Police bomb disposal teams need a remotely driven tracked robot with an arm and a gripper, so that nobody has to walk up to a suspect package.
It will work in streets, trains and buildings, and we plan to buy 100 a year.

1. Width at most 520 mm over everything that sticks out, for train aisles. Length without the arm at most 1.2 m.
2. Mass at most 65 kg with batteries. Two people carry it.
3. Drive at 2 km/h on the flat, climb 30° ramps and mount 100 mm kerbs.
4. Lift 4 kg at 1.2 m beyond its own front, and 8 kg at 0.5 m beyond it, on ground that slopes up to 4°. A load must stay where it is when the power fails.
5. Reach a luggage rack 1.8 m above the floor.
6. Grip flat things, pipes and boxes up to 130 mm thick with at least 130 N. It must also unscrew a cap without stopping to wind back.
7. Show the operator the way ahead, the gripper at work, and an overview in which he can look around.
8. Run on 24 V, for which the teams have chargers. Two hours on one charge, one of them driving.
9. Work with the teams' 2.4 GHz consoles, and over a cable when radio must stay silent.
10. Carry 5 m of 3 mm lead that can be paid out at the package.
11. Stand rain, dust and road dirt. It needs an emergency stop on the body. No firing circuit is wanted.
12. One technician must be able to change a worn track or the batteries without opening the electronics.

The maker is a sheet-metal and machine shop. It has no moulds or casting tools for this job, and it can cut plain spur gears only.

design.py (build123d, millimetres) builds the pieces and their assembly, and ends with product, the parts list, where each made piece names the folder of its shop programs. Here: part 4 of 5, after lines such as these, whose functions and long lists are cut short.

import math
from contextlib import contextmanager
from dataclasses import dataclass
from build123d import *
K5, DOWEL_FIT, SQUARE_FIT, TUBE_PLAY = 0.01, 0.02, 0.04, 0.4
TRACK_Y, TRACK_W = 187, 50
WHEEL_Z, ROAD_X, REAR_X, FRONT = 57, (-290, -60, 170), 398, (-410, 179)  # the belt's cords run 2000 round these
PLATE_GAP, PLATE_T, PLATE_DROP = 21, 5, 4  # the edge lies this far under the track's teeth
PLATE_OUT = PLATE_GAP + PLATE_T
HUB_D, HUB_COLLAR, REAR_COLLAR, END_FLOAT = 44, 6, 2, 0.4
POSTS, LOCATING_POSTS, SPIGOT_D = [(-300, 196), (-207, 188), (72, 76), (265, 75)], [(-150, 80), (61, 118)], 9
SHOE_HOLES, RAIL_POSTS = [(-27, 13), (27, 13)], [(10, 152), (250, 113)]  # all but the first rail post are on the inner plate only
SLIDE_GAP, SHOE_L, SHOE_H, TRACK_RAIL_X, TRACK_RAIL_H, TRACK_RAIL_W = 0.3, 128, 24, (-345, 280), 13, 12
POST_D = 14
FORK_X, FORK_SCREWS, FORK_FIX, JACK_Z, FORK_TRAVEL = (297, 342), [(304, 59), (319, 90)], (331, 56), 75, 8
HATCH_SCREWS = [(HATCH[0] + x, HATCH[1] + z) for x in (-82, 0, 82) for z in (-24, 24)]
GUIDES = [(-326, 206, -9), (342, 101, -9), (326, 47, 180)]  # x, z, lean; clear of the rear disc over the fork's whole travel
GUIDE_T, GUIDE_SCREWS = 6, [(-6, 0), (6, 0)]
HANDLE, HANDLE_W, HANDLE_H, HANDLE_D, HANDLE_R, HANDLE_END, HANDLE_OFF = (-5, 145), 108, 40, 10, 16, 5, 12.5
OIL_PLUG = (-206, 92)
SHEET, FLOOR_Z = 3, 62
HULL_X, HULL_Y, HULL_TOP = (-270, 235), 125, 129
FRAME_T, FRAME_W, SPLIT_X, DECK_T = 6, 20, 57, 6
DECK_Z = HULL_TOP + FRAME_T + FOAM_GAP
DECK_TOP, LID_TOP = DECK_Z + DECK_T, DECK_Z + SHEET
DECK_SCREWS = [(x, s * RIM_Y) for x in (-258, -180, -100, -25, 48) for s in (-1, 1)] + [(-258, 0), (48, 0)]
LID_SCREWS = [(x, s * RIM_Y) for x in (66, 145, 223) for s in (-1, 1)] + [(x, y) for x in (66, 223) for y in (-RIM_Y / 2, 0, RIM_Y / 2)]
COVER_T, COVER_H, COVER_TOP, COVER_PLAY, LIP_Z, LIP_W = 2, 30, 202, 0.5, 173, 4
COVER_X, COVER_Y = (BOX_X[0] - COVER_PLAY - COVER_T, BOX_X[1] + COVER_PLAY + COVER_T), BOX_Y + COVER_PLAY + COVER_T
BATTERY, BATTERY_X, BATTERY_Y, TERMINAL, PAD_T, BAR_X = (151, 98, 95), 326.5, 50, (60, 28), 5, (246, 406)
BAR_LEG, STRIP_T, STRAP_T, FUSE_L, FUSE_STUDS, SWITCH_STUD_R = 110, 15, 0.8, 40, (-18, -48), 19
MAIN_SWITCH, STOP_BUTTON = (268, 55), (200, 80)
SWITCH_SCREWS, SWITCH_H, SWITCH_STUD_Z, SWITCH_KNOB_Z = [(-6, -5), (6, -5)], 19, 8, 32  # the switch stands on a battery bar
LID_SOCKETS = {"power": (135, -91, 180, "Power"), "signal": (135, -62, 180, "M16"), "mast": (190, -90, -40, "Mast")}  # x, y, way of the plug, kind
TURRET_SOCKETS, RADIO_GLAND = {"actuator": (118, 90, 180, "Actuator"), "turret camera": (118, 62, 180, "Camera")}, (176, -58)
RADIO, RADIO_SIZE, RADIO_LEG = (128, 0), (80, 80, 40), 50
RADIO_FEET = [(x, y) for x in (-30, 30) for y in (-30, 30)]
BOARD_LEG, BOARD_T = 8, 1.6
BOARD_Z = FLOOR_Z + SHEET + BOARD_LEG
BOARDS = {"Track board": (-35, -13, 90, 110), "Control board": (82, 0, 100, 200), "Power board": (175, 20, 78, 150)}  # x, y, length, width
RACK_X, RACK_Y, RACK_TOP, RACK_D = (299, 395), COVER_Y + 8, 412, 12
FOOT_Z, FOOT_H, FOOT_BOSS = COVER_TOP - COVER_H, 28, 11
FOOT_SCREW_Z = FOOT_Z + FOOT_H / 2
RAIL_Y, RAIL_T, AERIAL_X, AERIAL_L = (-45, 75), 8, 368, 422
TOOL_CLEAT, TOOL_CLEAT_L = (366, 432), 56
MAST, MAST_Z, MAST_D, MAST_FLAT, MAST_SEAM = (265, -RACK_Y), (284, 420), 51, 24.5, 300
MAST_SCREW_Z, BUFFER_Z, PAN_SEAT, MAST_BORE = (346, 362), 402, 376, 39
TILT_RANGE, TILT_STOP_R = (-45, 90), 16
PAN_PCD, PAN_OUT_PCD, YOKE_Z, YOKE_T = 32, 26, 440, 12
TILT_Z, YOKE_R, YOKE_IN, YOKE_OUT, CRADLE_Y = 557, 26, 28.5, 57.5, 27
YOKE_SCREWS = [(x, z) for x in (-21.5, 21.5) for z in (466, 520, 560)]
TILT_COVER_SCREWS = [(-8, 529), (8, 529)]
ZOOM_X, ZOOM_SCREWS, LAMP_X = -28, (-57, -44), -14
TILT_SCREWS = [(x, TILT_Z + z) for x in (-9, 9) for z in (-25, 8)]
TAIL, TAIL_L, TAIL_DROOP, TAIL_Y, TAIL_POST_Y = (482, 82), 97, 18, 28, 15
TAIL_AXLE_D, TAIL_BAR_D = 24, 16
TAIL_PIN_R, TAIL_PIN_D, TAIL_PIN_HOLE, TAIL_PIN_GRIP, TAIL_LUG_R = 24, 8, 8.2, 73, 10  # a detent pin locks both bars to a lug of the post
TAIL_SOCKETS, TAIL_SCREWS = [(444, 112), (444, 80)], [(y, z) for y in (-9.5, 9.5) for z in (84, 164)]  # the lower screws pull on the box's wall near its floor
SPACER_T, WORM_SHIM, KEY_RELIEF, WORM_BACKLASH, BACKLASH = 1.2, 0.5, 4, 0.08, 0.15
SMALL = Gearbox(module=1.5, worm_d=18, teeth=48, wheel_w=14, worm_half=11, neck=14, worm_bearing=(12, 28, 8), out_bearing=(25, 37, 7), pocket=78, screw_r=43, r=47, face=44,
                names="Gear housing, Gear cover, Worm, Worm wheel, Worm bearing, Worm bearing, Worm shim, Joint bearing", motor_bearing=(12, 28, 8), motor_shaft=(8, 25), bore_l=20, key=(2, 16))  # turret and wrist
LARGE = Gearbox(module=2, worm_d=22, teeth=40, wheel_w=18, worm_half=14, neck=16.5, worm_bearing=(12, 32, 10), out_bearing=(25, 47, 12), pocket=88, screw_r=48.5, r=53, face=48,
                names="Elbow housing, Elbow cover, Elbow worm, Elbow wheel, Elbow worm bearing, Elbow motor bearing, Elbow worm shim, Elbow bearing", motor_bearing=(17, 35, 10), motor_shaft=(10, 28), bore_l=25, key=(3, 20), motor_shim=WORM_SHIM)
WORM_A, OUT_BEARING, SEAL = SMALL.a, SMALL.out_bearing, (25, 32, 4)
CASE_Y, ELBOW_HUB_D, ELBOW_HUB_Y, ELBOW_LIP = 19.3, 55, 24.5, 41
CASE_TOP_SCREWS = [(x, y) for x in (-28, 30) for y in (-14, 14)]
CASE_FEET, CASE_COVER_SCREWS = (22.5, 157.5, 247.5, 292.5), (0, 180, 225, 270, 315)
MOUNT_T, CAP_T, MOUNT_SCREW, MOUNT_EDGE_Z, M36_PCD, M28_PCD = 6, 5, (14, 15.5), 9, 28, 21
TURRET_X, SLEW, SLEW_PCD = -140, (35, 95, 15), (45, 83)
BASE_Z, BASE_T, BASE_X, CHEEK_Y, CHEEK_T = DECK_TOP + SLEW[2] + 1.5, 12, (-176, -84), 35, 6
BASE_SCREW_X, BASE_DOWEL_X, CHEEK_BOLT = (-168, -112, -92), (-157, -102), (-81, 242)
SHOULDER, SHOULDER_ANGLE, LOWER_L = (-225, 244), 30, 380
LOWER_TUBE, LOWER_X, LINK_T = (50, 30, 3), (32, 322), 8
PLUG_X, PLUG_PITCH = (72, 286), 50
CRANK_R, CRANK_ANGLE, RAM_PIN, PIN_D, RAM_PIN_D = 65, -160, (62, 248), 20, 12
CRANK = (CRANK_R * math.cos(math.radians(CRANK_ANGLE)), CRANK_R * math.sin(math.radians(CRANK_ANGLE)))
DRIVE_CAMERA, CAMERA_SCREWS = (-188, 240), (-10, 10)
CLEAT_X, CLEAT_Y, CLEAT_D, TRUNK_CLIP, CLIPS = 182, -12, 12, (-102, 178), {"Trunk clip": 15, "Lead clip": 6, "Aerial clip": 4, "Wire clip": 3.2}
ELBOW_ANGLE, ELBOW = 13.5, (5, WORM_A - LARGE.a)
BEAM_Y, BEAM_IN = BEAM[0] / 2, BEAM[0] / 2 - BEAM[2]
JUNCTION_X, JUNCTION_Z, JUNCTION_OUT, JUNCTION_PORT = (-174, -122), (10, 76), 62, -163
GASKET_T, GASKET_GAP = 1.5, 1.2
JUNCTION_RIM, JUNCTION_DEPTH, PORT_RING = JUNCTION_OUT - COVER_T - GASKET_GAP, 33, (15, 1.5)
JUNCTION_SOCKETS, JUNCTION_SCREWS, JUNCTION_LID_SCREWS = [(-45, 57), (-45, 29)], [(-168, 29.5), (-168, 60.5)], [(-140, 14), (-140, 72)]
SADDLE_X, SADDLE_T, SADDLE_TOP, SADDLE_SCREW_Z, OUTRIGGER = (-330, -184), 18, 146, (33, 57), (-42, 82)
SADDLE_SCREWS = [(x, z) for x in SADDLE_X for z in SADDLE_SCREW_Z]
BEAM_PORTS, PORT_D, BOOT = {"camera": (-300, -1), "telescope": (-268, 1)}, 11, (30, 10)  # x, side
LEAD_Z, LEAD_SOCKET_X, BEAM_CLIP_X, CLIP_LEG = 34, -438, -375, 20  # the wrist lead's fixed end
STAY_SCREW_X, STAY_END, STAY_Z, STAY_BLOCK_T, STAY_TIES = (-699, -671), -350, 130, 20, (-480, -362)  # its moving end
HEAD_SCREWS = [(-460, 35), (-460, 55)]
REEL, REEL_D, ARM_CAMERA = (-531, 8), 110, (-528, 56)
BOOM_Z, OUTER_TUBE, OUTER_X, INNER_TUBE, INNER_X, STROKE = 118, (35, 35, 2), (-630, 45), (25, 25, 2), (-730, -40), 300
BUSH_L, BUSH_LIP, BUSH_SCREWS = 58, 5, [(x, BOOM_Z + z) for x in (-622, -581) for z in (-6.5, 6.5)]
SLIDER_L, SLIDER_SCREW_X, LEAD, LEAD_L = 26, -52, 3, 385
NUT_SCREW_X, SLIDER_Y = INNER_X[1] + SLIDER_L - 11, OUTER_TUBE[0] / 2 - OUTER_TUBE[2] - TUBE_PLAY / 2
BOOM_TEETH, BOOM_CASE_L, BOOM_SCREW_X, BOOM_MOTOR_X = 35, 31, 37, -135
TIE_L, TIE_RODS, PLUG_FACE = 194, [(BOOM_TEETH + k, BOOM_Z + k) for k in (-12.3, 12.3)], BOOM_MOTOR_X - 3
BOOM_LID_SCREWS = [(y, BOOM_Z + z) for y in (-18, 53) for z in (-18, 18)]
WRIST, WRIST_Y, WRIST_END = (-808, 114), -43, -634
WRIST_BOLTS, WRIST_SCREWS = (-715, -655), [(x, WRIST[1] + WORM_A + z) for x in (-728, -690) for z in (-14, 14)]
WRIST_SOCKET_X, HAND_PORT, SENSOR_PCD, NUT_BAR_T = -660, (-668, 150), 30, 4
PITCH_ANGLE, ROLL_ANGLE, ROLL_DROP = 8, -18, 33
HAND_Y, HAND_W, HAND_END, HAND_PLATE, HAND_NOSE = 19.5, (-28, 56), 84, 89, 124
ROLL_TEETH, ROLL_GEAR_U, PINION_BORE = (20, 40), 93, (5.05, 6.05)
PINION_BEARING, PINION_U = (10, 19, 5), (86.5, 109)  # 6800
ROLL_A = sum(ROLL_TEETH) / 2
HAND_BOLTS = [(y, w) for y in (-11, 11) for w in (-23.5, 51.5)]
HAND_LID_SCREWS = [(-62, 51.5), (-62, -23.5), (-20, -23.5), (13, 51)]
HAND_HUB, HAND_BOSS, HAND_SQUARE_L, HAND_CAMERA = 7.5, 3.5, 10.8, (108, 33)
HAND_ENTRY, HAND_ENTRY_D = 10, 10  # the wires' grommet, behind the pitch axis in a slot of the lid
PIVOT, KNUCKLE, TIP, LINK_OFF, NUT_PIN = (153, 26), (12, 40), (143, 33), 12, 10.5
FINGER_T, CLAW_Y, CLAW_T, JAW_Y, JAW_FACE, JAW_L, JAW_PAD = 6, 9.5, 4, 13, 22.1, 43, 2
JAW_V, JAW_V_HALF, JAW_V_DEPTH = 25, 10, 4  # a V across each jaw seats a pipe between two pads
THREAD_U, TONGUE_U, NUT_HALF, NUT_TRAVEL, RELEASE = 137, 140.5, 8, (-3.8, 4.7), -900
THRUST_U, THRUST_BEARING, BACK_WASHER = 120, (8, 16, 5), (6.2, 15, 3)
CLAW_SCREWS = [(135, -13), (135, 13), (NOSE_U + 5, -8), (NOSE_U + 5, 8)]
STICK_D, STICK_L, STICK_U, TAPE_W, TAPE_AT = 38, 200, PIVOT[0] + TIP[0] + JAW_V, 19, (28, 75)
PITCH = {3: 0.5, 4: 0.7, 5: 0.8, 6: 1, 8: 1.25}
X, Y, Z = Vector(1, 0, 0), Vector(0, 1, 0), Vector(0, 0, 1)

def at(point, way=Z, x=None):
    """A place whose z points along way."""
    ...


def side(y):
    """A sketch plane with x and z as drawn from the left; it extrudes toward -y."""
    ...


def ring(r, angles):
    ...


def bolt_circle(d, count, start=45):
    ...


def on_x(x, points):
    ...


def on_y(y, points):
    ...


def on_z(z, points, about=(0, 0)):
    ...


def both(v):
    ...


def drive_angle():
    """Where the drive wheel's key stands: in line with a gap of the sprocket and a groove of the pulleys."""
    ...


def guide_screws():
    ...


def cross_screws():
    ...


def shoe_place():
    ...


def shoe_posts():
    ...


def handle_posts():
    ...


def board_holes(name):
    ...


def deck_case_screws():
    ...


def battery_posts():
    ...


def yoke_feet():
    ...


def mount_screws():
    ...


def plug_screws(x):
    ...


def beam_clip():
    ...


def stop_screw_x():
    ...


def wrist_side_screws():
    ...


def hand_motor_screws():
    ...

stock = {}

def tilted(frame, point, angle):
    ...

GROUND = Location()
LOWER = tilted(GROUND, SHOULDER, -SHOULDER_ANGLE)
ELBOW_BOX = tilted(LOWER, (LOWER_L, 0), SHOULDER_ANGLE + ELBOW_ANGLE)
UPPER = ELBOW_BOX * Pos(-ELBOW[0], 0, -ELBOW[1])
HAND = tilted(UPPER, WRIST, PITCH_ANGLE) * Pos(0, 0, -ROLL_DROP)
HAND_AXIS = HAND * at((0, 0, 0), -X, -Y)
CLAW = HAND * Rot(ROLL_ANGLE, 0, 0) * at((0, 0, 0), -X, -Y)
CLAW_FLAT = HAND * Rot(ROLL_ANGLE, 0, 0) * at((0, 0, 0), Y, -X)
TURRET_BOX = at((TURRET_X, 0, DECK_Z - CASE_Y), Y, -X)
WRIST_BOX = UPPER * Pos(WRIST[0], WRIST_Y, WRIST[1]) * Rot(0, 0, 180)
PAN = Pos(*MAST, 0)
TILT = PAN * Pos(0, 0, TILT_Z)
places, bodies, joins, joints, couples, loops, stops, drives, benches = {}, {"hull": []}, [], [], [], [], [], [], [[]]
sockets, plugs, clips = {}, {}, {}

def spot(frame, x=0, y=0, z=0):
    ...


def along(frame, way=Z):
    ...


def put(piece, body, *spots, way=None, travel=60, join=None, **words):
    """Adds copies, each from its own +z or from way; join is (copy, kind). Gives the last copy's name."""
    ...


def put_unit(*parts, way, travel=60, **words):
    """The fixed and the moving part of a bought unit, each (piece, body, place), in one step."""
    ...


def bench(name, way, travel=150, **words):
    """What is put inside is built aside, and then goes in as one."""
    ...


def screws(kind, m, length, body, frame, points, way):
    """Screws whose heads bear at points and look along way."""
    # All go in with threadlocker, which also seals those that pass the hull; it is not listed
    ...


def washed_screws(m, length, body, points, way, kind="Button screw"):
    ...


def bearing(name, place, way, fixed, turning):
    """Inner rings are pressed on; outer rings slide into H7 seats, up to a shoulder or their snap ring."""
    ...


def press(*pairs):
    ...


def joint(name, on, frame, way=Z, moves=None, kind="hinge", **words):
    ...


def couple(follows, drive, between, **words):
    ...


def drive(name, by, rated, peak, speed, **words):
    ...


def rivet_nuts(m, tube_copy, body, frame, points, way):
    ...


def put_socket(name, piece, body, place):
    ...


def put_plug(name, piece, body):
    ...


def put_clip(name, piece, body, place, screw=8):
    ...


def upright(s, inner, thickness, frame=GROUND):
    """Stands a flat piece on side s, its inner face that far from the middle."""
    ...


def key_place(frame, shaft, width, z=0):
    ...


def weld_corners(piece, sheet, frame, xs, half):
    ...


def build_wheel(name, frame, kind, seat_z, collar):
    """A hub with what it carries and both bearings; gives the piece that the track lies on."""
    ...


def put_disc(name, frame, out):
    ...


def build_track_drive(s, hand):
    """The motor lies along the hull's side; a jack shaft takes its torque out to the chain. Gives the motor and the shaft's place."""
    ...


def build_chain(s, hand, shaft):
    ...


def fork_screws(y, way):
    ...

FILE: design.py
def build_track(s, hand):
    out, middle, inner = s * Y, s * TRACK_Y, TRACK_Y - PLATE_OUT
    y_in, y_out = s * inner, s * (TRACK_Y + PLATE_OUT)
    names = [f"{hand} track", *[f"{hand} road wheel {k}" for k in (1, 2, 3)], f"{hand} rear wheel"]
    centres = [FRONT, *[(x, WHEEL_Z) for x in (*ROAD_X, REAR_X)]]
    frames = [at((x, middle, z), -Y) * Rot(0, 0, turn) for (x, z), turn in zip(centres, (drive_angle(), 80, 22, -55, -28))]
    (motor, shaft), rims = build_track_drive(s, hand), []
    with bench(f"{hand} track frame", out, 260):
        plate = put("Inner plate", "hull", upright(s, inner, PLATE_T))
        put("Plate post", "hull", *[at(p, out) for p in on_y(middle, POSTS + shoe_posts() + RAIL_POSTS)])
        screws("Button screw", 6, 16, "hull", GROUND, on_y(y_in, POSTS + shoe_posts() + RAIL_POSTS), -out)
        put("Locating post", "hull", *[at(p, out) for p in on_y(middle, LOCATING_POSTS)])
        washed_screws(6, 16, "hull", on_y(y_in, LOCATING_POSTS), -out)
        put("Ramp shoe", "hull", Location(side(middle)) * shoe_place(), way=out)
        for k in (-s, s):
            put("Rail spacer", "hull", *[at(p, k * Y) for p in on_y(middle + k * TRACK_RAIL_W / 2, POSTS[:1] + RAIL_POSTS)], way=out)
            if k != s:
                put("Track rail", "hull", Location(side(middle)), way=out)
        for name, frame in zip(names[:4], frames):
            with bench(f"{name} hub", out):
                rim = build_wheel(name, frame, "Drive hub" if name == names[0] else "Road hub", PLATE_OUT, HUB_COLLAR)
            rims.append(rim)
        with bench(f"{hand} fork", out):
            rim = build_wheel(names[4], frames[4], "Rear hub", PLATE_GAP, REAR_COLLAR)
            rims.append(rim)
            for k in (1, -1):
                put("Fork cheek", "hull", upright(k, PLATE_GAP - PLATE_T, PLATE_T, Pos(0, middle, 0)), way=k * Y)
                if k > 0:
                    fork = put("Fork block", "hull", Location(side(middle)))
            put("Dowel 5x18", "hull", *[at((FORK_FIX[0], middle + k * 2.5, FORK_FIX[1]), k * Y) for k in (-1, 1)], join=(fork, "press"))
            put("Nut M8", "hull", at((FORK_X[0], middle, JACK_Z), -X))
            screws("Hex bolt", 8, 35, "hull", GROUND, [(POSTS[-1][0] + POST_D / 2 + 0.66 * 8, middle, JACK_Z)], -X)
        fork_screws(y_in, -out)
        for name, frame in zip(names, frames):
            put_disc(name, frame, s)
    screws("Cap screw", 6, 20, "hull", GROUND, on_y(s * (inner + PLATE_T), cross_screws()), out)
    build_chain(s, hand, shaft)
    with bench(f"{hand} outer plate", out):
        flat = upright(s, TRACK_Y + PLATE_GAP, PLATE_T)
        put("Outer plate", "hull", flat)
        put("Hatch", "hull", upright(s, abs(y_out), SHEET), way=out)
        screws("Button screw", 4, 8, "hull", GROUND, on_y(y_out + s * SHEET, HATCH_SCREWS), out)
        screws("Button screw", 8, 10, "hull", GROUND, on_y(y_out, [OIL_PLUG]), out)
        clevises = [put("Handle post", "hull", at(p, out, -s * X), travel=25) for p in on_y(y_out, handle_posts())]
        put("Wide washer", "hull", *[at(p, -out) for p in on_y(y_out - s * PLATE_T, handle_posts())])
        screws("Button screw", 6, 10, "hull", GROUND, on_y(y_out - s * (PLATE_T + 1.5), handle_posts()), -out)
    washed_screws(6, 16, "hull", on_y(y_out, LOCATING_POSTS), out)
    screws("Button screw", 6, 16, "hull", GROUND, on_y(y_out, POSTS + RAIL_POSTS[:1]), out)
    track = put("Track", "hull", Location(side(middle)), way=out, travel=90)
    fork_screws(y_out, out)
    for name, frame in zip(names, frames):
        put_disc(name, frame, -s)
    grip = at((HANDLE[0], y_out + s * HANDLE_OFF, HANDLE[1]), -Y)
    bail = put("Handle", f"{hand} handle", grip, way=out)
    for (x, z), k, clevis in zip(handle_posts(), (-1, 1), clevises):
        put("Dowel 4x18", "hull", at((x - 9 * k, y_out + s * HANDLE_OFF, z), k * X), travel=25, join=(clevis, "press"))
    put("Track guide", "hull", *[upright(s, abs(y_out), GUIDE_T) * Pos(x, z) * Rot(0, 0, lean) for x, z, lean in GUIDES], way=out)
    screws("Button screw", 4, 10, "hull", GROUND, on_y(y_out + s * GUIDE_T, guide_screws()), out)
    joint(f"{hand} handle", "hull", grip, s * X, range=[0, 91], holds_by="hand")
    stops.append({"joint": f"{hand} handle", "at": 91, "between": [bail, clevis]})
    for name, rim in zip(names[1:], rims[1:]):
        couple(name, names[0], [rim, rims[0]], belt=track)
    drive(names[0], motor, 15, 25, 640, brake=True)


def build_gearbox(g, name, frame, case, output, turn=0, sense=1):
    """turn: where the output stands in the housing; sense: -1 if the housing is what the joint moves, or if its y points against the joint's axis. The worm is screwed into the throated wheel."""
    housing_piece, cover_piece, worm_piece, wheel_piece, worm_bearing, motor_bearing, shim, out_bearing = g.names.split(", ")
    rotor, motor_piece, inward = f"{name} worm", f"{name.capitalize()} motor", g.face - g.worm_bearing[2]
    worm_at = frame * at((0, 0, g.a), -X, -Z) * Rot(0, 0, turn * g.teeth)
    plate_at, cap_at = (frame * at((s * g.face, 0, g.a), s * X) for s in (-1, 1))
    out_at, cover_at = frame * at((0, 0, 0), Y, Z) * Rot(0, 0, turn), frame * at((0, -CASE_Y, 0), Y)
    opening, motor_side = along(frame, -Y), along(frame, -X)
    box = put(housing_piece, case, frame)
    deep = bearing(out_bearing, frame * at((0, g.shoulder, 0), Y), opening, case, output)
    with bench(f"{name} wheel set", opening, 100):
        shaft = put(f"{name.capitalize()} shaft", output, out_at)
        wheel = put(wheel_piece, output, out_at, way=opening, join=(shaft, "press"))
        put("Wheel spacer", output, *[out_at * at((0, 0, s * g.wheel_w / 2), s * Z) for s in (-1, 1)])
    with bench(f"{name} cover", opening):
        lid = put(cover_piece, case, cover_at)
        near = bearing(out_bearing, frame * at((0, -g.shoulder, 0), -Y), along(cover_at), case, output)
    screws("Sunk screw", 3, 10, case, frame, on_y(-CASE_Y, ring(g.screw_r, CASE_COVER_SCREWS)), -Y)
    if g is SMALL:  # the elbow's bearings have seals of their own
        put("Shaft seal", case, frame * at((0, CASE_Y - SEAL[2], 0), Y), join=(box, "press"))
        put("Shaft seal", case, cover_at, way=opening, join=(lid, "press"))
    with bench(f"{name} worm set", motor_side, 100, lead=g.lead, at=spot(worm_at)):
        screw = put(worm_piece, rotor, worm_at)
        first = bearing(motor_bearing, worm_at * Pos(0, 0, g.end - g.motor_bearing[2]), motor_side, case, rotor)
    second = bearing(worm_bearing, worm_at * at((0, 0, WORM_SHIM - inward), -Z), along(cap_at), case, rotor)  # pressed on while the worm's motor end stands on an anvil
    if g.motor_shim:
        put(f"{motor_piece} shim", case, plate_at * Pos(0, 0, -g.motor_shim), travel=10)
    with bench(f"{name} motor", motor_side):
        put("Motor plate", case, plate_at)
        motor = put_unit((motor_piece, case, plate_at * at((0, 0, MOUNT_T), -Z)), (f"{motor_piece} shaft", rotor, worm_at * at((0, 0, g.face + MOUNT_T), -Z)), way=motor_side)
        screws("Sunk screw", 3, 12, case, plate_at, bolt_circle(M36_PCD, 4, 0), -Z)
    screws("Cap screw", 3, 12, case, plate_at, on_z(MOUNT_T, mount_screws()), Z)
    put(shim, case, cap_at * Pos(0, 0, -WORM_SHIM), travel=10)  # chosen so that the worm has no end play
    put("Worm cap", case, cap_at)
    screws("Sunk screw", 3, 12, case, cap_at, on_z(CAP_T, mount_screws()), Z)
    press((deep[1], shaft), (near[1], shaft), (first[1], screw), (second[1], screw))
    joint(rotor, case, worm_at)
    couple(rotor, name, [screw, wheel], ratio=sense * g.teeth)
    return motor


def build_electrics():
    for name, (x, y, *_) in BOARDS.items():
        put(name, "hull", Pos(x, y, BOARD_Z), path=[[0, 0, 20], [145 - x if x > SPLIT_X else -40, 0, 0], [0, 0, 200]])
        screws("Button screw", 3, 6, "hull", GROUND, on_z(BOARD_Z + BOARD_T, board_holes(name), (x, y)), Z)
    floor = FLOOR_Z + SHEET
    rows, top = both(BATTERY_Y), floor + BAR_LEG
    corners = battery_posts()
    put("Battery standoff", "hull", *[Pos(p) for p in on_z(floor, corners)], travel=160)
    screws("Button screw", 4, 10, "hull", GROUND, on_z(FLOOR_Z, corners), -Z)
    for name, piece, p in zip(("tether", "charger"), ("Tail socket", "Charger socket"), on_y(-TAIL_POST_Y, TAIL_SOCKETS)):
        put_socket(name, piece, "hull", at(p, -Y, Z))
    for n, y in enumerate(rows, 1):
        with bench(f"battery {n}", Z, 160):
            cell = put("Battery", "hull", Pos(BATTERY_X, y, floor + PAD_T) * Rot(0, 0, 180))
            put("Battery strap", "hull", Pos(BATTERY_X, y, floor + PAD_T), join=(cell, "tie"), in_place="tied")
    for n, y in enumerate(rows, 1):
        with bench(f"battery clamp {n}", Z):
            bar = put("Battery bar", "hull", Pos(0, y, top))
            if y > 0:
                put("Main switch", "hull", Pos(*MAIN_SWITCH, top + SHEET))
                screws("Sunk screw", 4, 10, "hull", GROUND, on_z(top, SWITCH_SCREWS, MAIN_SWITCH), -Z)
            put("Battery strip", "hull", at((BATTERY_X, y, top), -Z), join=(bar, "glue"))
    screws("Button screw", 4, 10, "hull", GROUND, on_z(top + SHEET, corners[:2]), Z)
    for piece, corner in zip(("Charge fuse", "Battery fuse"), corners[2:]):
        put(piece, "hull", Pos(*corner, top + SHEET))
    screws("Button screw", 4, 12, "hull", GROUND, on_z(top + SHEET + 2, corners[2:]), Z)


def put_pin(piece, body, frame, half):
    put(piece, body, frame * at((0, 0, 0), Y), travel=2 * half + 20)
    for s in (-1, 1):
        put("Pin washer", body, frame * at((0, s * half, 0), s * Y), travel=4)
        screws("Button screw", 6, 12, body, frame, [(0, s * (half + 1.5), 0)], s * Y)


def build_turret():
    axis = Pos(TURRET_X, 0, 0)
    with bench("deck", Z):
        motor = build_gearbox(SMALL, "turret", TURRET_BOX, "hull", "turret")
        put("Deck", "hull", Pos(0, 0, DECK_Z))
        screws("Sunk screw", 4, 12, "hull", GROUND, on_z(DECK_TOP, deck_case_screws()), Z)
        bearing("Turret bearing", axis * Pos(0, 0, DECK_TOP), Z, "hull", "turret")
        screws("Cap screw", 4, 16, "hull", axis, on_z(DECK_TOP + SLEW[2] - 4.4, bolt_circle(SLEW_PCD[1], 8)), Z)
        base = put("Turret base", "turret", axis * Pos(0, 0, BASE_Z), join=("Turret shaft-1", "press"))  # it centres the bearing, whose outer screws are tightened after it
        screws("Cap screw", 4, 20, "turret", axis, on_z(BASE_Z + BASE_T - 4.5, bolt_circle(SLEW_PCD[0], 8)), Z)
        for s in (-1, 1):
            put("Dowel 6x16", "turret", *[at((x, s * (CHEEK_Y - 10), BASE_Z + BASE_T / 2), s * Y) for x in BASE_DOWEL_X], join=(base, "press"))
            put("Turret cheek", "turret", upright(s, CHEEK_Y, CHEEK_T), way=s * Y)
            washed_screws(8, 8, "turret", on_y(s * (CHEEK_Y + CHEEK_T), [CHEEK_BOLT]), s * Y)  # accessory point
            screws("Button screw", 6, 16, "turret", GROUND, [(x, s * (CHEEK_Y + CHEEK_T), BASE_Z + BASE_T / 2) for x in BASE_SCREW_X], s * Y)
            if s < 0:
                camera = at((DRIVE_CAMERA[0], -CHEEK_Y - CHEEK_T, DRIVE_CAMERA[1]), -Y)
                sockets["drive camera"] = put("Drive camera", "turret", camera), camera * at((26, 0, 28), X, -Y)
                screws("Sunk screw", 4, 12, "turret", camera, [(x, 0, -CHEEK_T) for x in CAMERA_SCREWS], -Z)
                put_plug("drive camera", "M12 angled plug", "turret")
                put_clip("turret", "Trunk clip", "turret", at((TRUNK_CLIP[0], -CHEEK_Y - CHEEK_T, TRUNK_CLIP[1]), -Y, Z))
    screws("Button screw", 5, 14, "hull", GROUND, on_z(DECK_TOP, DECK_SCREWS), Z)
    joint("turret", "hull", axis * Pos(0, 0, DECK_TOP), range=[-90, 90])
    drive("turret", motor, 40, 60, 15, brake=True)


def build_lower_arm():
    half, crank = LOWER_TUBE[0] / 2, tilted(LOWER, CRANK, 0)
    slope = -math.degrees(math.atan2(RAM_PIN[1] - crank.position.Z, RAM_PIN[0] - crank.position.X))
    anchor, eye = tilted(GROUND, RAM_PIN, slope), Pos(crank.position) * Rot(0, slope, 0)
    with bench("lower arm", Z):
        arm_tube = put("Lower tube", "lower arm", LOWER)
        for s in (-1, 1):
            rivet_nuts(4, arm_tube, "lower arm", LOWER, [(CLEAT_X, CLEAT_Y, s * LOWER_TUBE[1] / 2)], s * Z)
        for x, way in zip(PLUG_X, (-X, X)):
            put("Tube plug", "lower arm", LOWER * Pos(x, 0, 0), way=along(LOWER, way), travel=100)
        for s in (-1, 1):
            lever = put("Left crank" if s < 0 else "Right crank", "lower arm", upright(s, half, LINK_T, LOWER), way=s * Y)
            put("Shoulder bush", "lower arm", LOWER * at((0, s * (half + LINK_T), 0), s * Y), join=(lever, "press"))
            screws("Sunk screw", 8, 25, "lower arm", LOWER, on_y(s * (half + LINK_T), plug_screws(PLUG_X[0])), s * Y)
        put("Cable cleat", "lower arm", LOWER * Pos(CLEAT_X, 0, 0), way=-Y)
        for s in (-1, 1):
            screws("Cap screw", 4, 14, "lower arm", LOWER, [(CLEAT_X, CLEAT_Y, s * (LOWER_TUBE[1] / 2 + 5))], s * Z)
        actuator = put_unit(("Actuator case", "actuator", anchor), ("Actuator ram", "ram", eye), way=-Z)
        put("Pin spacer", "lower arm", *[crank * at((0, s * 10.2, 0), s * Y) for s in (-1, 1)], way=-Z)
        put("Crank pin", "lower arm", crank * at((0, 0, 0), Y), travel=90, join=(lever, "press"))
    put_pin("Shoulder pin", "turret", LOWER, CHEEK_Y + CHEEK_T)
    put("Pin spacer", "turret", *[anchor * at((0, s * 19.7, 0), s * Y) for s in (-1, 1)], way=Z)
    put_pin("Anchor pin", "turret", anchor, CHEEK_Y + CHEEK_T)
    joint("shoulder", "turret", LOWER, -Y, "lower arm", range=[20 - SHOULDER_ANGLE, 130 - SHOULDER_ANGLE])
    joint("actuator", "turret", anchor, Y, range=[-10, 10])
    joint("ram", "actuator", eye, -X, kind="slide", range=[-101, 9])
    loops.append({"between": ["ram", "lower arm"], "at": spot(crank), "axis": [0, 1, 0]})
    drive("shoulder", actuator, 175, 200, 8)  # 5000 N on a lever of 35 mm at the least; self-locking


def put_beam_grommet(piece, port, **words):
    x, s = BEAM_PORTS[port]
    put(piece, "upper arm", UPPER * at((x, s * BEAM_IN, WORM_A), s * Y), **words)


def build_beam():
    arm = "upper arm"
    motor = build_gearbox(LARGE, "elbow", ELBOW_BOX, arm, "lower arm", -SHOULDER_ANGLE - ELBOW_ANGLE, -1)
    with bench("beam", along(UPPER, -X), 220):
        beam = put("Beam", arm, UPPER)
        for s, small in ((-1, JUNCTION_SCREWS), (1, [beam_clip()])):
            rivet_nuts(5, beam, arm, UPPER, on_y(s * BEAM_Y, SADDLE_SCREWS), s * Y)
            rivet_nuts(4, beam, arm, UPPER, on_y(s * BEAM_Y, small), s * Y)
    screws("Button screw", 5, 10, arm, ELBOW_BOX, on_z(LARGE.a + BEAM_Y, CASE_TOP_SCREWS), Z)
    put_beam_grommet("Beam grommet", "telescope")
    with bench("junction box", -Y):
        put("Junction box", arm, UPPER)
        put("Port ring", arm, UPPER * at((JUNCTION_PORT, -BEAM_Y - 0.4 * PORT_RING[1], WORM_A), Y))
        for name, piece, p in zip(("arm power", "arm signal"), ("Power socket", "M16 socket"), on_x(JUNCTION_X[1], JUNCTION_SOCKETS)):
            put_socket(name, piece, arm, UPPER * at(p, X))
            put("Panel nut M16", arm, UPPER * at(Vector(p) - 3 * X, -X, Z), path=[[5 * v for v in along(UPPER, -X)], [0, -40, 0]])
    put_socket("beam", "Lead socket", arm, UPPER * at((LEAD_SOCKET_X, BEAM_Y, LEAD_Z), Y))
    put("Junction gasket", arm, upright(-1, JUNCTION_RIM, GASKET_T, UPPER))
    put("Junction lid", arm, upright(-1, JUNCTION_OUT - COVER_T, COVER_T, UPPER))
    screws("Cap screw", 4, 50, arm, UPPER, on_y(-JUNCTION_OUT, JUNCTION_SCREWS), -Y)
    screws("Button screw", 3, 10, arm, UPPER, on_y(-JUNCTION_OUT, JUNCTION_LID_SCREWS), -Y)
    leg = UPPER * at(on_y(BEAM_Y + CLIP_LEG, [beam_clip()])[0], Y, -Z)
    put("Clip standoff", arm, leg * Rot(180, 0, 0), way=Y)
    put_clip("beam", "Lead clip", arm, leg)
    put("Head bracket", arm, UPPER, way=along(UPPER, -X))
    for s in (-1, 1):
        screws("Button screw", 4, 10, arm, UPPER, on_y(s * BEAM_Y, HEAD_SCREWS), s * Y)
    camera = UPPER * at((ARM_CAMERA[0], -BEAM_Y, ARM_CAMERA[1]), -Y)
    put("Arm camera", arm, camera)
    screws("Sunk screw", 4, 14, arm, camera, [(x, 0, -8) for x in CAMERA_SCREWS], -Z)
    hub_at = UPPER * at((REEL[0], 8 - BEAM_Y, REEL[1]), Y)
    screws("Hex bolt", 8, 45, arm, hub_at, [(0, 0, -8)], -Z)
    washer = put("Friction washer", arm, hub_at)
    reel = put("Lead reel", "reel", hub_at * Pos(0, 0, 1))
    put("Washer M8", arm, hub_at * Pos(0, 0, 25))
    put("Disc spring", arm, hub_at * Pos(0, 0, 26.6))  # drawn as a flat ring of its fitted height
    put("Lock nut M8", arm, hub_at * Pos(0, 0, 27.2))
    joint("elbow", "lower arm", ELBOW_BOX, Y, arm, range=[a - SHOULDER_ANGLE - ELBOW_ANGLE for a in (15, 175)])
    joint("reel", arm, hub_at, holds_by=[washer, reel])
    drive("elbow", motor, 140, 175, 8, brake=True)  # 8 N m x 40 x 0.45


def build_telescope():
    arm, front, rear = "upper arm", along(UPPER, -X), along(UPPER, X)
    line = lambda x, y=0: UPPER * at((x, y, BOOM_Z), X)
    end, half = OUTER_X[1], OUTER_TUBE[0] / 2
    put("Outer tube", arm, UPPER)
    for x in reversed(SADDLE_X):
        put("Saddle", arm, UPPER * Pos(x, 0, 0), way=front, travel=x - OUTER_X[0] + 30)
        put("Wing knob", arm, UPPER * Pos(x, 0, BOOM_Z + half + 14))
    with bench("screw drive", rear, 760):
        put("Boom gear case", arm, UPPER)
        with bench("lead screw set", front, 60):
            screw = put("Lead screw", "lead screw", line(end - 22), way=front)
            first = bearing("Screw bearing", line(end - 22), rear, arm, "lead screw")
        second = bearing("Screw bearing", line(end - 2), rear, arm, "lead screw")  # pressed on while the screw's tip stands on an anvil
        press((first[1], screw), (second[1], screw))
        motor = put_unit(("Boom motor", arm, line(end, BOOM_TEETH)), ("Boom motor shaft", "boom motor", line(end, BOOM_TEETH)), way=front)
        screws("Sunk screw", 3, 10, arm, line(end + 5, BOOM_TEETH), bolt_circle(M28_PCD, 4), Z)
        put("Washer M6", "lead screw", line(end + 5))
        gears = []
        for body, y in (("lead screw", 0), ("boom motor", BOOM_TEETH)):
            with bench(f"{body} gear", rear):
                gears.append(put("Boom gear", body, line(end + 6.6, y)))
                screws("Set screw", 4, 5, body, line(end + 6.6, y), [(7.5, 0, 10)], X)
        put("Lock nut M6", "lead screw", line(end + 20.6))  # takes the screw's pull, and sets its end play
        put("Tie rod", arm, *[UPPER * at(p, X) for p in on_x(end + 4.8, TIE_RODS)], way=front, travel=10)
        put("Motor tube", arm, UPPER, way=front, travel=200)
        with bench("motor tube plug", front):  # soldered while the plug hangs off
            put("Motor tube plug", arm, UPPER)
            put_socket("boom", "Boom socket", arm, UPPER * at((PLUG_FACE, BOOM_TEETH, BOOM_Z), -X))
        put("Lock nut M3", arm, *[UPPER * at(p, -X) for p in on_x(PLUG_FACE, TIE_RODS)], travel=10)
        put("Boom gear lid", arm, UPPER * at((end + BOOM_CASE_L, 0, 0), X))
        screws("Button screw", 3, 8, arm, UPPER, on_x(end + BOOM_CASE_L + 2, BOOM_LID_SCREWS), X)
        with bench("inner tube", front, 400):  # drawn on by turning the screw
            carrier = put("Nut carrier", "boom", UPPER)
            nut = put("Lead nut", "boom", line(INNER_X[1] + SLIDER_L - 22), join=(carrier, "press"))
            face = (INNER_TUBE[0] - TUBE_PLAY) / 2 - INNER_TUBE[2]
            put("Insert M4", "boom", *[UPPER * at((SLIDER_SCREW_X, s * face, BOOM_Z), s * Y) for s in (-1, 1)], join=(carrier, "press"))  # knurled and set hot
            inner = put("Inner tube", "boom", UPPER, way=front)
            rivet_nuts(4, inner, "boom", UPPER, [(x, INNER_TUBE[0] / 2, BOOM_Z) for x in STAY_SCREW_X], Y)
            for s in (-1, 1):
                screws("Sunk screw", 4, 8, "boom", UPPER, [(NUT_SCREW_X, s * SLIDER_Y, BOOM_Z)], s * Y)
                stop = screws("Button screw", 4, 6, "boom", UPPER, [(x, s * INNER_TUBE[0] / 2, BOOM_Z) for x in (SLIDER_SCREW_X, stop_screw_x())], s * Y)
    bush = put("Guide bush", arm, UPPER, way=front, travel=200)
    screws("Button screw", 4, 4, arm, UPPER, on_y(-half, BUSH_SCREWS), -Y)
    for s in (-1, 1):
        screws("Button screw", 4, 8, arm, UPPER, [(BOOM_SCREW_X, y, BOOM_Z + s * half) for y in both(11)], s * Z)
    joint("telescope", arm, line(OUTER_X[0]), -Z, "boom", "slide", range=[0, STROKE])
    joint("lead screw", arm, line(end))
    joint("boom motor", arm, line(end, BOOM_TEETH))
    couple("lead screw", "telescope", [screw, nut], ratio=360 / LEAD, unit=True)
    couple("boom motor", "lead screw", gears[::-1], ratio=-1)
    stops.extend([{"joint": "telescope", "at": 0, "between": ["Wrist block-1", bush]}, {"joint": "telescope", "at": STROKE, "between": [stop, bush]}])
    drive("telescope", motor, 400, 530, 25, brake=True)


def build_wrist():
    z = WRIST[1] + WORM_A
    motor = build_gearbox(SMALL, "wrist", WRIST_BOX, "boom", "hand", -PITCH_ANGLE, -1)
    put("Wrist tube", "boom", UPPER, way=along(UPPER, X), travel=200)
    screws("Button screw", 5, 10, "boom", WRIST_BOX, on_z(WORM_A + BEAM_Y, CASE_TOP_SCREWS), Z)
    screws("Button screw", 3, 8, "boom", UPPER, wrist_side_screws(), -Y)
    put("Wrist block", "boom", UPPER, way=Y)
    put("Nut bar", "boom", *[UPPER * at((0, WRIST_Y + BEAM_IN - NUT_BAR_T / 2, level), way) for (_, level), way in zip(WRIST_SCREWS, (Y, -Y))], way=along(UPPER, X), travel=110)
    screws("Cap screw", 5, 16, "boom", UPPER, on_y(-INNER_TUBE[0] / 2, WRIST_SCREWS), Y)
    face = WRIST_BOX * at((0, CASE_Y, 0), Y)
    put("Sensor magnet", "hand", face * Pos(0, 0, -2), join=("Wrist shaft-1", "glue"))
    put("Sensor cover", "boom", face)
    feet = on_y(CASE_Y + 8, ring(SMALL.screw_r, CASE_FEET))
    put_clip("wrist", "Wire clip", "boom", WRIST_BOX * at(feet.pop(2), Y, Z), 16)
    screws("Button screw", 4, 14, "boom", WRIST_BOX, feet, Y)
    put("Angle sensor", "boom", face * Pos(0, 0, 8))
    screws("Button screw", 3, 8, "boom", face, on_z(12, bolt_circle(SENSOR_PCD, 2, 0)), Z)
    put("Wire gland", "boom", UPPER * at((HAND_PORT[0], -INNER_TUBE[0] / 2, HAND_PORT[1]), Y))
    put_socket("sensors", "Camera socket", "boom", UPPER * at((WRIST_SOCKET_X, WRIST_Y - BEAM_Y, z + 6), -Y, -Z))
    cap = UPPER * Pos(WRIST_END, WRIST_Y, z)
    with bench("wrist cap", along(UPPER, X)):  # soldered while the cap hangs off
        put("Wrist cap", "boom", cap)
        put_socket("wrist", "M12 socket", "boom", cap * at((2, 8, 6), X))
    for s in (-1, 1):
        screws("Button screw", 3, 8, "boom", cap, [(-5, -9, s * BEAM_Y)], s * Z)
    put("Hand body", "hand", HAND, way=Y, join=("Wrist shaft-1", "press"))
    put("Pin washer", "hand", HAND * at((0, HAND_HUB - HAND_Y, ROLL_DROP), Y))
    screws("Button screw", 6, 16, "hand", HAND, [(0, HAND_HUB + 1.5 - HAND_Y, ROLL_DROP)], Y)
    with bench("claw drive", along(HAND_AXIS)):
        build_roll_drive()
    screws("Cap screw", 4, 40, "hand", HAND_AXIS, on_z(HAND_NOSE - 9, HAND_BOLTS), Z)
    build_claw()
    camera = HAND * at((-HAND_CAMERA[0], -25, HAND_CAMERA[1]), -Y)
    put("Hand camera", "hand", camera)
    screws("Cap screw", 4, 35, "hand", camera, [(x, 12, 28) for x in CAMERA_SCREWS], Z)
    with bench("hand lid", Y, 60):  # the split grommet closes round the finished harness, and slides into the lid's slot
        put("Hand lid", "hand", upright(1, HAND_Y - 2, 2, HAND))
        put("Hand grommet", "hand", HAND * at((HAND_ENTRY, HAND_Y - 2, ROLL_DROP), Y), way=along(HAND, X), travel=30)
    screws("Button screw", 3, 8, "hand", HAND, on_y(HAND_Y, HAND_LID_SCREWS), Y)
    joint("wrist", "boom", tilted(UPPER, WRIST, 0), Y, "hand", range=[-90 - PITCH_ANGLE, 90 - PITCH_ANGLE])
    drive("wrist", motor, 40, 60, 15, brake=True)


def build_roll_drive():
    ahead, behind = along(CLAW), along(CLAW, -Z)
    put("Roll case", "hand", HAND_AXIS)
    with bench("roll spindle set", ahead, 60):
        spindle = put("Roll spindle", "claw", CLAW)
        first = bearing("Joint bearing", HAND_AXIS * Pos(0, 0, HAND_NOSE - OUT_BEARING[2]), behind, "hand", "claw")
    second = bearing("Joint bearing", HAND_AXIS * Pos(0, 0, ROLL_GEAR_U + 10), behind, "hand", "claw")  # pressed on while the spindle's tongue stands on an anvil
    press((first[1], spindle), (second[1], spindle))
    key_at = key_place(CLAW, OUT_BEARING[0], 4, ROLL_GEAR_U + 5)
    put("Key 4x8", "claw", key_at, path=[[4 * v for v in along(key_at)], [40 * v for v in behind]])
    face = HAND_AXIS * Pos(0, 0, HAND_END)
    pinion_at = face * Pos(0, ROLL_A, 0) * Rot(0, 0, 180 / ROLL_TEETH[0])
    with bench("roll pinion set", behind, 60):  # before the gear, whose teeth its bearing would not pass
        pinion = put("Roll pinion", "roll motor", pinion_at * Pos(0, 0, ROLL_GEAR_U - HAND_END))
        nose = bearing("Pinion bearing", HAND_AXIS * at((0, ROLL_A, PINION_U[1]), -Z), ahead, "hand", "roll motor")
    press((nose[1], pinion))
    gear = put("Roll gear", "claw", CLAW * Pos(0, 0, ROLL_GEAR_U), way=behind)
    put("Circlip", "claw", CLAW * Pos(0, 0, ROLL_GEAR_U - 1.2), way=behind)
    put("Screw bush", "claw", CLAW * Pos(0, 0, THRUST_U), way=behind, join=(spindle, "press"))
    race_at = CLAW * at((0, 0, THRUST_U), -Z)
    put_unit(("Thrust bearing seat", "claw", race_at), ("Thrust bearing race", "jaw screw", race_at * Pos(0, 0, 1.5)), way=behind)
    put("Jaw screw", "jaw screw", CLAW, way=behind, travel=100)
    with bench("hand motors", behind):
        put("Hand motor plate", "hand", HAND_AXIS)
        jaw_motor = put_unit(("Jaw motor", "hand", face), ("Jaw motor shaft", "jaw screw", CLAW * Pos(0, 0, HAND_END)), way=behind)
        roll_motor = put_unit(("Roll motor", "hand", face * Pos(0, ROLL_A, 0)), ("Roll motor shaft", "roll motor", pinion_at), way=behind)
        screws("Sunk screw", 3, 10, "hand", HAND_AXIS, on_z(HAND_PLATE, hand_motor_screws()), Z)
        put("Back washer", "hand", HAND_AXIS * Pos(0, 0, HAND_PLATE))  # takes the screw's push as the jaws open
        put("Pinion bush", "hand", HAND_AXIS * Pos(0, ROLL_A, HAND_PLATE), join=("Hand motor plate-1", "press"))
    joint("claw roll", "hand", CLAW * Pos(0, 0, HAND_NOSE), moves="claw")
    joint("roll motor", "hand", pinion_at)
    joint("jaw screw", "claw", CLAW * Pos(0, 0, HAND_NOSE), range=[-360 * end / PITCH[8] for end in reversed(NUT_TRAVEL)])
    couple("roll motor", "claw roll", [pinion, gear], ratio=-ROLL_TEETH[1] / ROLL_TEETH[0])
    drive("claw roll", roll_motor, 10, 14, 60, brake=True)
    drive("jaw screw", jaw_motor, 2, 2.6, 396, **{"with": "claw roll"})  # 3100 N at the nut; 150 N and 25 mm/s between the jaws

def build_claw():
    nut_at = CLAW * Pos(0, 0, PIVOT[0])
    with bench("jaw nut", along(CLAW)):
        nut = put("Jaw nut", "jaw nut", nut_at)
        put("Dowel 5x18", "jaw nut", *[nut_at * at((-9, w, 0), X) for w in both(NUT_PIN)], join=(nut, "press"))
    plates = [put("Claw plate", "claw", CLAW_FLAT * at((0, 0, -CLAW_Y), -Z))]
    put("Nose block", "claw", CLAW_FLAT)
    screws("Button screw", 4, 12, "claw", CLAW_FLAT, on_z(-CLAW_Y - CLAW_T, CLAW_SCREWS), -Z)
    roots = {"upper": CLAW_FLAT * Pos(*PIVOT), "lower": CLAW_FLAT * Rot(180, 0, 0) * Pos(*PIVOT)}
    for name, root in roots.items():
        tip, link = root * Pos(*TIP), root * Pos(0, LINK_OFF)
        with bench(f"{name} finger set", along(root, Y)):
            jaw = put("Jaw", f"{name} jaw", tip)
            put("Jaw pad", f"{name} jaw", *[tip * at((JAW_V, -JAW_FACE, 0), -Y, way) for way in (X, -X)], join=(jaw, "glue"))
            put("Finger", f"{name} finger", root, way=along(root, Y))
            put("Finger link", f"{name} link", *[link * Pos(0, 0, z) for z in both(FINGER_T + 0.25)], way=along(root, Y))
            put("Dowel 5x26", f"{name} jaw", *[tip * Pos(0, w, -JAW_Y) for w in (0, LINK_OFF)], join=(jaw, "press"))
        joint(f"{name} finger", "claw", root, range=[-18, 18])
        joint(f"{name} link", "claw", link, range=[-18, 18])
        joint(f"{name} jaw", f"{name} finger", tip, range=[-18, 18])
        loops.append({"between": [f"{name} link", f"{name} jaw"], "at": spot(tip, 0, LINK_OFF), "axis": along(root)})
        loops.append({"between": [f"{name} finger", "jaw nut"], "type": "slot", "at": spot(root, 0, NUT_PIN - PIVOT[1]), "axis": along(root), "along": along(root, Y)})
    plates.append(put("Claw plate", "claw", CLAW_FLAT * Pos(0, 0, CLAW_Y)))
    screws("Button screw", 4, 12, "claw", CLAW_FLAT, on_z(CLAW_Y + CLAW_T, CLAW_SCREWS), Z)
    put("Dowel 8x28", "claw", *[CLAW_FLAT * Pos(PIVOT[0], w, -14) for w in both(PIVOT[1])], join=(plates[0], "press"))
    for s, plate in zip((-1, 1), plates):
        put("Dowel 5x10", "claw", *[CLAW_FLAT * at((PIVOT[0], w, s * (CLAW_Y + CLAW_T - 10)), s * Z) for w in both(PIVOT[1] + LINK_OFF)], join=(plate, "press"))
    joint("jaws", "claw", nut_at, moves="jaw nut", kind="slide", range=list(NUT_TRAVEL))
    couple("jaws", "jaw screw", [nut, "Jaw screw-1"], ratio=-PITCH[8] / 360)
    stops.extend({"joint": "jaws", "at": end, "between": pair} for end, pair in zip(NUT_TRAVEL, (["Jaw pad-1", "Jaw pad-3"], [nut, "Nose block-1"])))


def build_upper_arm():
    arm, half = "upper arm", LOWER_TUBE[0] / 2
    with bench("upper arm", along(UPPER)):
        build_beam()
        with bench("telescope", along(UPPER)):
            build_telescope()
        for s in (-1, 1):
            screws("Cap screw", 5, 14, arm, UPPER, on_y(s * (BEAM_Y + 4), SADDLE_SCREWS), s * Y)
        put("Thumb screw", arm, UPPER * at((SADDLE_X[1] - SADDLE_T / 2, -65, SADDLE_SCREW_Z[1]), -X), travel=20)
        put_socket("arm camera", "Camera socket", arm, UPPER * at((SADDLE_X[0], *OUTRIGGER), Z, -X))
        put_beam_grommet("Beam boot", "camera", travel=20)
        put_plug("arm camera", "M12 angled plug", arm)
        with bench("wrist", -Y):
            build_wrist()
        for x, length in zip(WRIST_BOLTS, (20, 10)):
            screws("Button screw", 6, length, "boom", UPPER, [(x, INNER_TUBE[2] - INNER_TUBE[0] / 2, BOOM_Z)], Y)
        put("Wrist knob", "boom", UPPER * at((WRIST_BOLTS[0], WRIST_Y + BEAM_Y, BOOM_Z), -Y))  # locks the front screw
        put_plug("sensors", "M12 angled plug", "boom")
        put_plug("wrist", "M12 plug", "boom")
        put_plug("beam", "Lead angled plug", arm)
        wall = INNER_TUBE[0] / 2
        put("Stay block", "boom", upright(1, wall, STAY_BLOCK_T, UPPER), way=Y)
        put("Lead stay", "boom", upright(1, wall + STAY_BLOCK_T, 4, UPPER), way=Y)
        screws("Cap screw", 4, 35, "boom", UPPER, [(x, wall + STAY_BLOCK_T + 4, BOOM_Z) for x in STAY_SCREW_X], Y)
    for s in (-1, 1):
        put("Elbow cheek", "lower arm", upright(s, half, LINK_T, LOWER), way=s * Y, join=("Elbow shaft-1", "press"))
        screws("Button screw", 8, 25, "lower arm", LOWER, on_y(s * (half + LINK_T), plug_screws(PLUG_X[1])), s * Y)
        cap = LOWER * at((LOWER_L, s * (half + LINK_T), 0), s * Y)
        put("Elbow cap", "lower arm", cap)
        screws("Button screw", 4, 16, "lower arm", cap, on_z(10, bolt_circle(36, 4, 0)), Z)
        screws("Cap screw", 6, 16, "lower arm", cap, [(0, 0, 4)], Z)
    put_plug("arm power", "Power plug", arm)
    put_plug("arm signal", "M16 plug", arm)


def build_hull_lid():
    put("Deck gasket", "hull", Pos(0, 0, HULL_TOP + FRAME_T), join=("Deck frame-1", "glue"))  # self-adhesive
    put("Deck spacer", "hull", *[Pos(p) for p in on_z(HULL_TOP + FRAME_T, DECK_SCREWS + LID_SCREWS)], travel=10)
    with bench("hull lid", Z):
        put("Hull lid", "hull", Pos(0, 0, DECK_Z))
        put("Cable gland", "hull", Pos(*RADIO_GLAND, LID_TOP))
        put("Panel nut M12", "hull", at((*RADIO_GLAND, DECK_Z), -Z))
        for name, (x, y, turn, kind) in (LID_SOCKETS | TURRET_SOCKETS).items():
            put_socket(name, f"{kind} socket", "hull", Pos(x, y, LID_TOP) * Rot(0, 0, turn))
            put("Panel nut M16" if name in LID_SOCKETS else "Socket nut M12", "hull", at((x, y, DECK_Z), -Z))
        put("Stop button", "hull", Pos(*STOP_BUTTON, LID_TOP))
        put("Panel nut M16", "hull", at((*STOP_BUTTON, DECK_Z), -Z))
        radio = Pos(*RADIO, LID_TOP + RADIO_LEG)
        with bench("radio", Z):
            sockets["radio"] = put("Radio", "hull", radio), radio * at((-24, -40, 13), -Y)
            put("Radio standoff", "hull", *[Pos(p) for p in on_z(LID_TOP, RADIO_FEET, RADIO)], way=-Z)
            put_plug("radio", "M12 radio angled plug", "hull")
        screws("Button screw", 4, 10, "hull", GROUND, on_z(DECK_Z, RADIO_FEET, RADIO), -Z)
    screws("Button screw", 5, 12, "hull", GROUND, on_z(LID_TOP, LID_SCREWS), Z)
    for name, (*_, kind) in (LID_SOCKETS | TURRET_SOCKETS).items():
        put_plug(name, f"{kind} angled plug", "hull")


def build_battery_lid():
    with bench("battery lid", Z):
        lid = put("Battery lid", "hull", at((0, 0, COVER_TOP), -Z))
        weld_corners("Lid weld", lid, at((0, 0, COVER_TOP), -Z), COVER_X, COVER_Y)
        put("Lid lip", "hull", Pos(0, 0, LIP_Z), way=X, join=(lid, "weld"))
        put("Lid gasket", "hull", at((0, 0, COVER_TOP - COVER_T), -Z), join=(lid, "glue"))
        put("Switch grommet", "hull", Pos(*MAIN_SWITCH, COVER_TOP - COVER_T))


def build_mast():
    low = MAST_Z[0]
    housing = put("Pan housing", "hull", PAN)
    put("Mast buffer", "hull", PAN * at((-MAST_FLAT, 0, BUFFER_Z), -X), join=(housing, "glue"))
    seat_at = PAN * Pos(0, 0, PAN_SEAT)
    pan_motor = put_unit(("Pan motor", "hull", seat_at), ("Pan motor flange", "pan", seat_at), way=Z)
    screws("Cap screw", 3, 10, "hull", PAN, on_z(PAN_SEAT - 5, bolt_circle(PAN_PCD, 4)), -Z)
    put("Pan table", "pan", PAN)
    put("Yoke base", "pan", PAN * Pos(0, 0, YOKE_Z))
    screws("Cap screw", 3, 35, "pan", PAN, on_z(YOKE_Z + YOKE_T, bolt_circle(PAN_OUT_PCD, 4)), Z)
    clips["yoke"] = {"by": put("Mast gland", "pan", PAN * Pos(0, 0, YOKE_Z + YOKE_T)), "at": spot(PAN, 0, 0, YOKE_Z + YOKE_T + 10), "along": [0, 0, 1]}
    put("Tilt housing", "pan", PAN, way=-Y)
    screws("Button screw", 4, 12, "pan", PAN, on_y(-YOKE_IN - 3, yoke_feet()), -Y)
    face = TILT * at((0, -YOKE_IN - 3, 0), Y, Z)
    tilt_motor = put_unit(("Tilt motor", "pan", face), ("Tilt motor shaft", "tilt", face), way=-Y)
    screws("Sunk screw", 3, 8, "pan", PAN, on_y(-YOKE_IN, TILT_SCREWS), Y)
    with bench("zoom camera", Y):
        cradle = put("Camera cradle", "tilt", TILT)
        put("Dowel 5x10", "tilt", TILT * at((0, CRADLE_Y - 5, TILT_STOP_R), Y), join=(cradle, "press"))
        put("Mast lamp", "tilt", TILT * Pos(LAMP_X, 0, 32))
        screws("Sunk screw", 4, 14, "tilt", TILT, [(LAMP_X + x, 0, 25) for x in CAMERA_SCREWS], -Z)
        sockets["zoom camera"] = put("Zoom camera", "tilt", TILT * at((ZOOM_X, 0, 25), -Z)), TILT * at((ZOOM_X + 44, 0, -5), X, -Z)
        screws("Sunk screw", 4, 14, "tilt", TILT, [(x, 0, 32) for x in ZOOM_SCREWS], Z)
    screws("Set screw", 3, 8, "tilt", TILT, [(0, 3.4 - CRADLE_Y, -10.5)], -Z)
    put("Yoke arm", "pan", PAN, way=Y)
    screws("Button screw", 4, 14, "pan", PAN, on_y(YOKE_IN + 6, yoke_feet()), Y)
    put("Shoulder screw 6x8", "tilt", TILT * at((0, CRADLE_Y, 0), Y))
    put_plug("zoom camera", "M12 angled plug", "tilt")
    with bench("pan cap", -Z):  # soldered while the cap hangs off
        put("Pan cap", "hull", PAN * Pos(0, 0, low))
        put_socket("mast foot", "Mast socket", "hull", PAN * Rot(0, 0, -35) * at((0, 0, low - 4), -Z))
    put_plug("mast foot", "Mast angled plug", "hull")
    for s in (-1, 1):
        screws("Button screw", 3, 10, "hull", PAN, [(0, s * MAST_D / 2, low + 6)], s * Y)
    put("Tilt cover", "pan", PAN, way=-Y)
    screws("Button screw", 3, 8, "pan", PAN, on_y(-YOKE_OUT - 2, YOKE_SCREWS + TILT_COVER_SCREWS), -Y)
    joint("pan", "hull", PAN * Pos(0, 0, MAST_Z[1]), range=[-170, 170])
    joint("tilt", "pan", TILT, Y, range=list(TILT_RANGE))
    drive("pan", pan_motor, 1.5, 2.5, 45)
    drive("tilt", tilt_motor, 1, 2, 45)


def put_post(piece, x, y):
    foot = put("Rack foot", "hull", Pos(x, y, FOOT_SCREW_Z) * Rot(0, 0, 180 * (y > 0)), way=Y * (y / RACK_Y))
    put(piece, "hull", Pos(x, y, FOOT_Z), join=(foot, "glue"))  # retaining compound


def build_rack():
    """Lid, rack and mast lift off as one, after the switch's knob, the plugs of mast and aerial, and four screws. All leads stay with the box."""
    feet = [(x, y) for x in RACK_X for y in both(RACK_Y)]
    with bench("rack", Z):
        build_battery_lid()
        put_post("Mast post", *feet[0])
        put("Mast clamp", "hull", PAN, way=-X)
        put("Clamp cap", "hull", PAN, way=X)
        with bench("mast camera", -X):
            build_mast()
        screws("Cap screw", 5, 25, "hull", GROUND, [(RACK_X[0] + 10, MAST[1], z) for z in MAST_SCREW_Z], X)
        for x, y in feet[1:]:
            put_post("Rack post", x, y)
        put("Rack bar", "hull", *[Pos(x, 0, RACK_TOP) for x in RACK_X], way=X, travel=130)
        screws("Sunk screw", 5, 20, "hull", GROUND, on_z(RACK_TOP + 10, feet), Z)
        for name, y in zip(("Tool rail", "Aerial rail"), RAIL_Y):
            put(name, "hull", Pos(0, y, RACK_TOP - RAIL_T), way=-Z)
            screws("Sunk screw", 5, 16, "hull", GROUND, [(x, y, RACK_TOP + 10) for x in RACK_X], Z)
        put("Tool cleat", "hull", Location(side(RAIL_Y[0])), way=Z)
        screws("Cap screw", 5, 16, "hull", GROUND, [(TOOL_CLEAT[0], RAIL_Y[0], RACK_TOP - RAIL_T)], -Z)
        put("Aerial", "hull", Pos(AERIAL_X, RAIL_Y[1], RACK_TOP))
        put("Panel nut M12", "hull", at((AERIAL_X, RAIL_Y[1], RACK_TOP - RAIL_T), -Z))
    for s in (-1, 1):
        screws("Button screw", 5, 25, "hull", GROUND, [(x, s * (2 * RACK_Y - COVER_Y), FOOT_SCREW_Z) for x in RACK_X], s * Y)
    put("Main switch knob", "hull", places["Main switch"][0] * Pos(0, 0, SWITCH_KNOB_Z), join=("Main switch-1", "press"))  # turns with the spindle of the switch, which is drawn as one part


def build_tail():
    frame = tilted(GROUND, TAIL, TAIL_DROOP)
    with bench("tail", X):
        axle = put("Tail axle", "tail", frame * at((TAIL_L, 0, 0), Y, -X))
        for s, name in ((-1, "left tail roller"), (1, "right tail roller")):
            bar = put("Tail bar", "tail", frame * at((0, s * TAIL_Y, 0), X), way=along(frame, -X), join=(axle, "press"))
            knuckle = put("Tail knuckle", "tail", frame * at((0, s * TAIL_Y, 0), Y), way=along(frame, -X), join=(bar, "press"))
            end = frame * at((TAIL_L, s * 40, 0), s * Y)
            put("Tail roller", name, end * Pos(0, 0, 0.2))
            put("Shoulder screw 6x10", "tail", end)
            joint(name, "tail", end)
    washer = put("Friction washer", "hull", *[frame * at((0, s * TAIL_POST_Y, 0), s * Y) for s in (-1, 1)], way=Z)
    screws("Hex bolt", 8, 90, "hull", frame, [(0, -40, 0)], -Y)
    put("Wave washer", "hull", frame * at((0, 40, 0), Y))
    put("Lock nut M8", "hull", frame * at((0, 40.5, 0), Y))
    lock, drawn = frame * at((TAIL_PIN_R, TAIL_Y + TAIL_BAR_D / 2 + 0.1, 0), Y), TAIL_PIN_GRIP + 15
    put_unit(("Tail pin", "tail pin", lock), ("Tail pin ring", "tail pin", lock), way=Y, travel=drawn)
    joint("tail pin", "hull", lock, kind="slide", range=[0, drawn], comes_out=True)
    joint("tail", "hull", frame, -Y, range=[-20, 100], after={"tail pin": drawn}, holds_by=[washer, knuckle])  # pinned, it props the robot; friction only keeps it folded


def build_load():
    grip = CLAW_FLAT * Pos(STICK_U, 0)
    with bench("bundle", along(grip, X), path=[[130 * v for v in along(grip)]]):
        sticks = put("Training bundle", "load", grip)
        put("Bundle tape", "load", *[grip * Pos(0, 0, z) for z in TAPE_AT], join=(sticks, "glue"), in_place="wound")
    joint("load", "claw", grip, X, kind="slide", range=[0, STROKE], loose=True, after={"jaw screw": RELEASE})


def copies(name, shape=None):
    return [place * (stock[name] if shape is None else shape) for place in places[name]]


# ======== Wiring
def motor_nets(*names):
    return [f"{name}_{pole}" for name in names for pole in "AB"]


def supply(branch):
    return [f"{branch}_12V", "GND"]


def video(*cameras):
    """Each picture has a return of its own."""
    return [net for camera in cameras for net in (f"VIDEO_{camera}", "GND")]


BUS, BRAKE = ["BUS_A", "BUS_B"], ["BRAKES", "ARM_BRAKE"]
ENCODER = supply("ARM") + BUS
ACTUATOR_NETS, CAMERA_NETS = motor_nets("SHOULDER") + ["+3V3", "GND", "SHOULDER_POT"], supply("TURRET") + video("DRIVE")
POWER_NETS = motor_nets("WRIST", "ROLL", "JAW") + sorted(2 * motor_nets("ELBOW")) + motor_nets("BOOM") + BRAKE
SIGNAL_NETS = 3 * ENCODER + video("HAND") + supply("ARM") + video("ARM")
WRIST_NETS = motor_nets("WRIST", "ROLL", "JAW") + BRAKE + ENCODER + video("HAND")
PINS = {  # the nets of each connector, from pin 1 on
    "battery": ["GND", "BAT"],
    **{f"{hand} supply": ["GND", f"{hand.upper()}_FEED"] for hand in ("left", "right")},
    "arm supply": ["ARM", "ARM", "+12V", "RUN", "START", "BRAKES", "GND", "GND", "GND", "GND", "SENSE", "STOPPED"],
    "stop": ["+12V", "STOP"],
    "tether": ["TETHER_A", "TETHER_B", "GND", "PICTURE_A", "PICTURE_B"],
    "link": ["BRAKES", "GND", "LINK_A", "LINK_B"],
    **{f"{hand} motor": motor_nets(hand.upper()) for hand in ("left", "right")},
    **{f"{hand} brake": ["BRAKES", f"{hand.upper()}_BRAKE", "+3V3", "GND", *motor_nets(f"{hand.upper()}_COUNT")] for hand in ("left", "right")},
    "turret": motor_nets("TURRET") + supply("TURRET") + BUS + BRAKE,
    "power": POWER_NETS[:-2] + ACTUATOR_NETS + BRAKE,
    "signal": SIGNAL_NETS + CAMERA_NETS,
    "mast": motor_nets("PAN", "TILT") + supply("MAST") + BUS + video("MAST"),
    "radio": supply("RADIO") + ["RADIO_TX", "RADIO_RX"] + video("DRIVE", "ARM", "HAND", "MAST"),
}
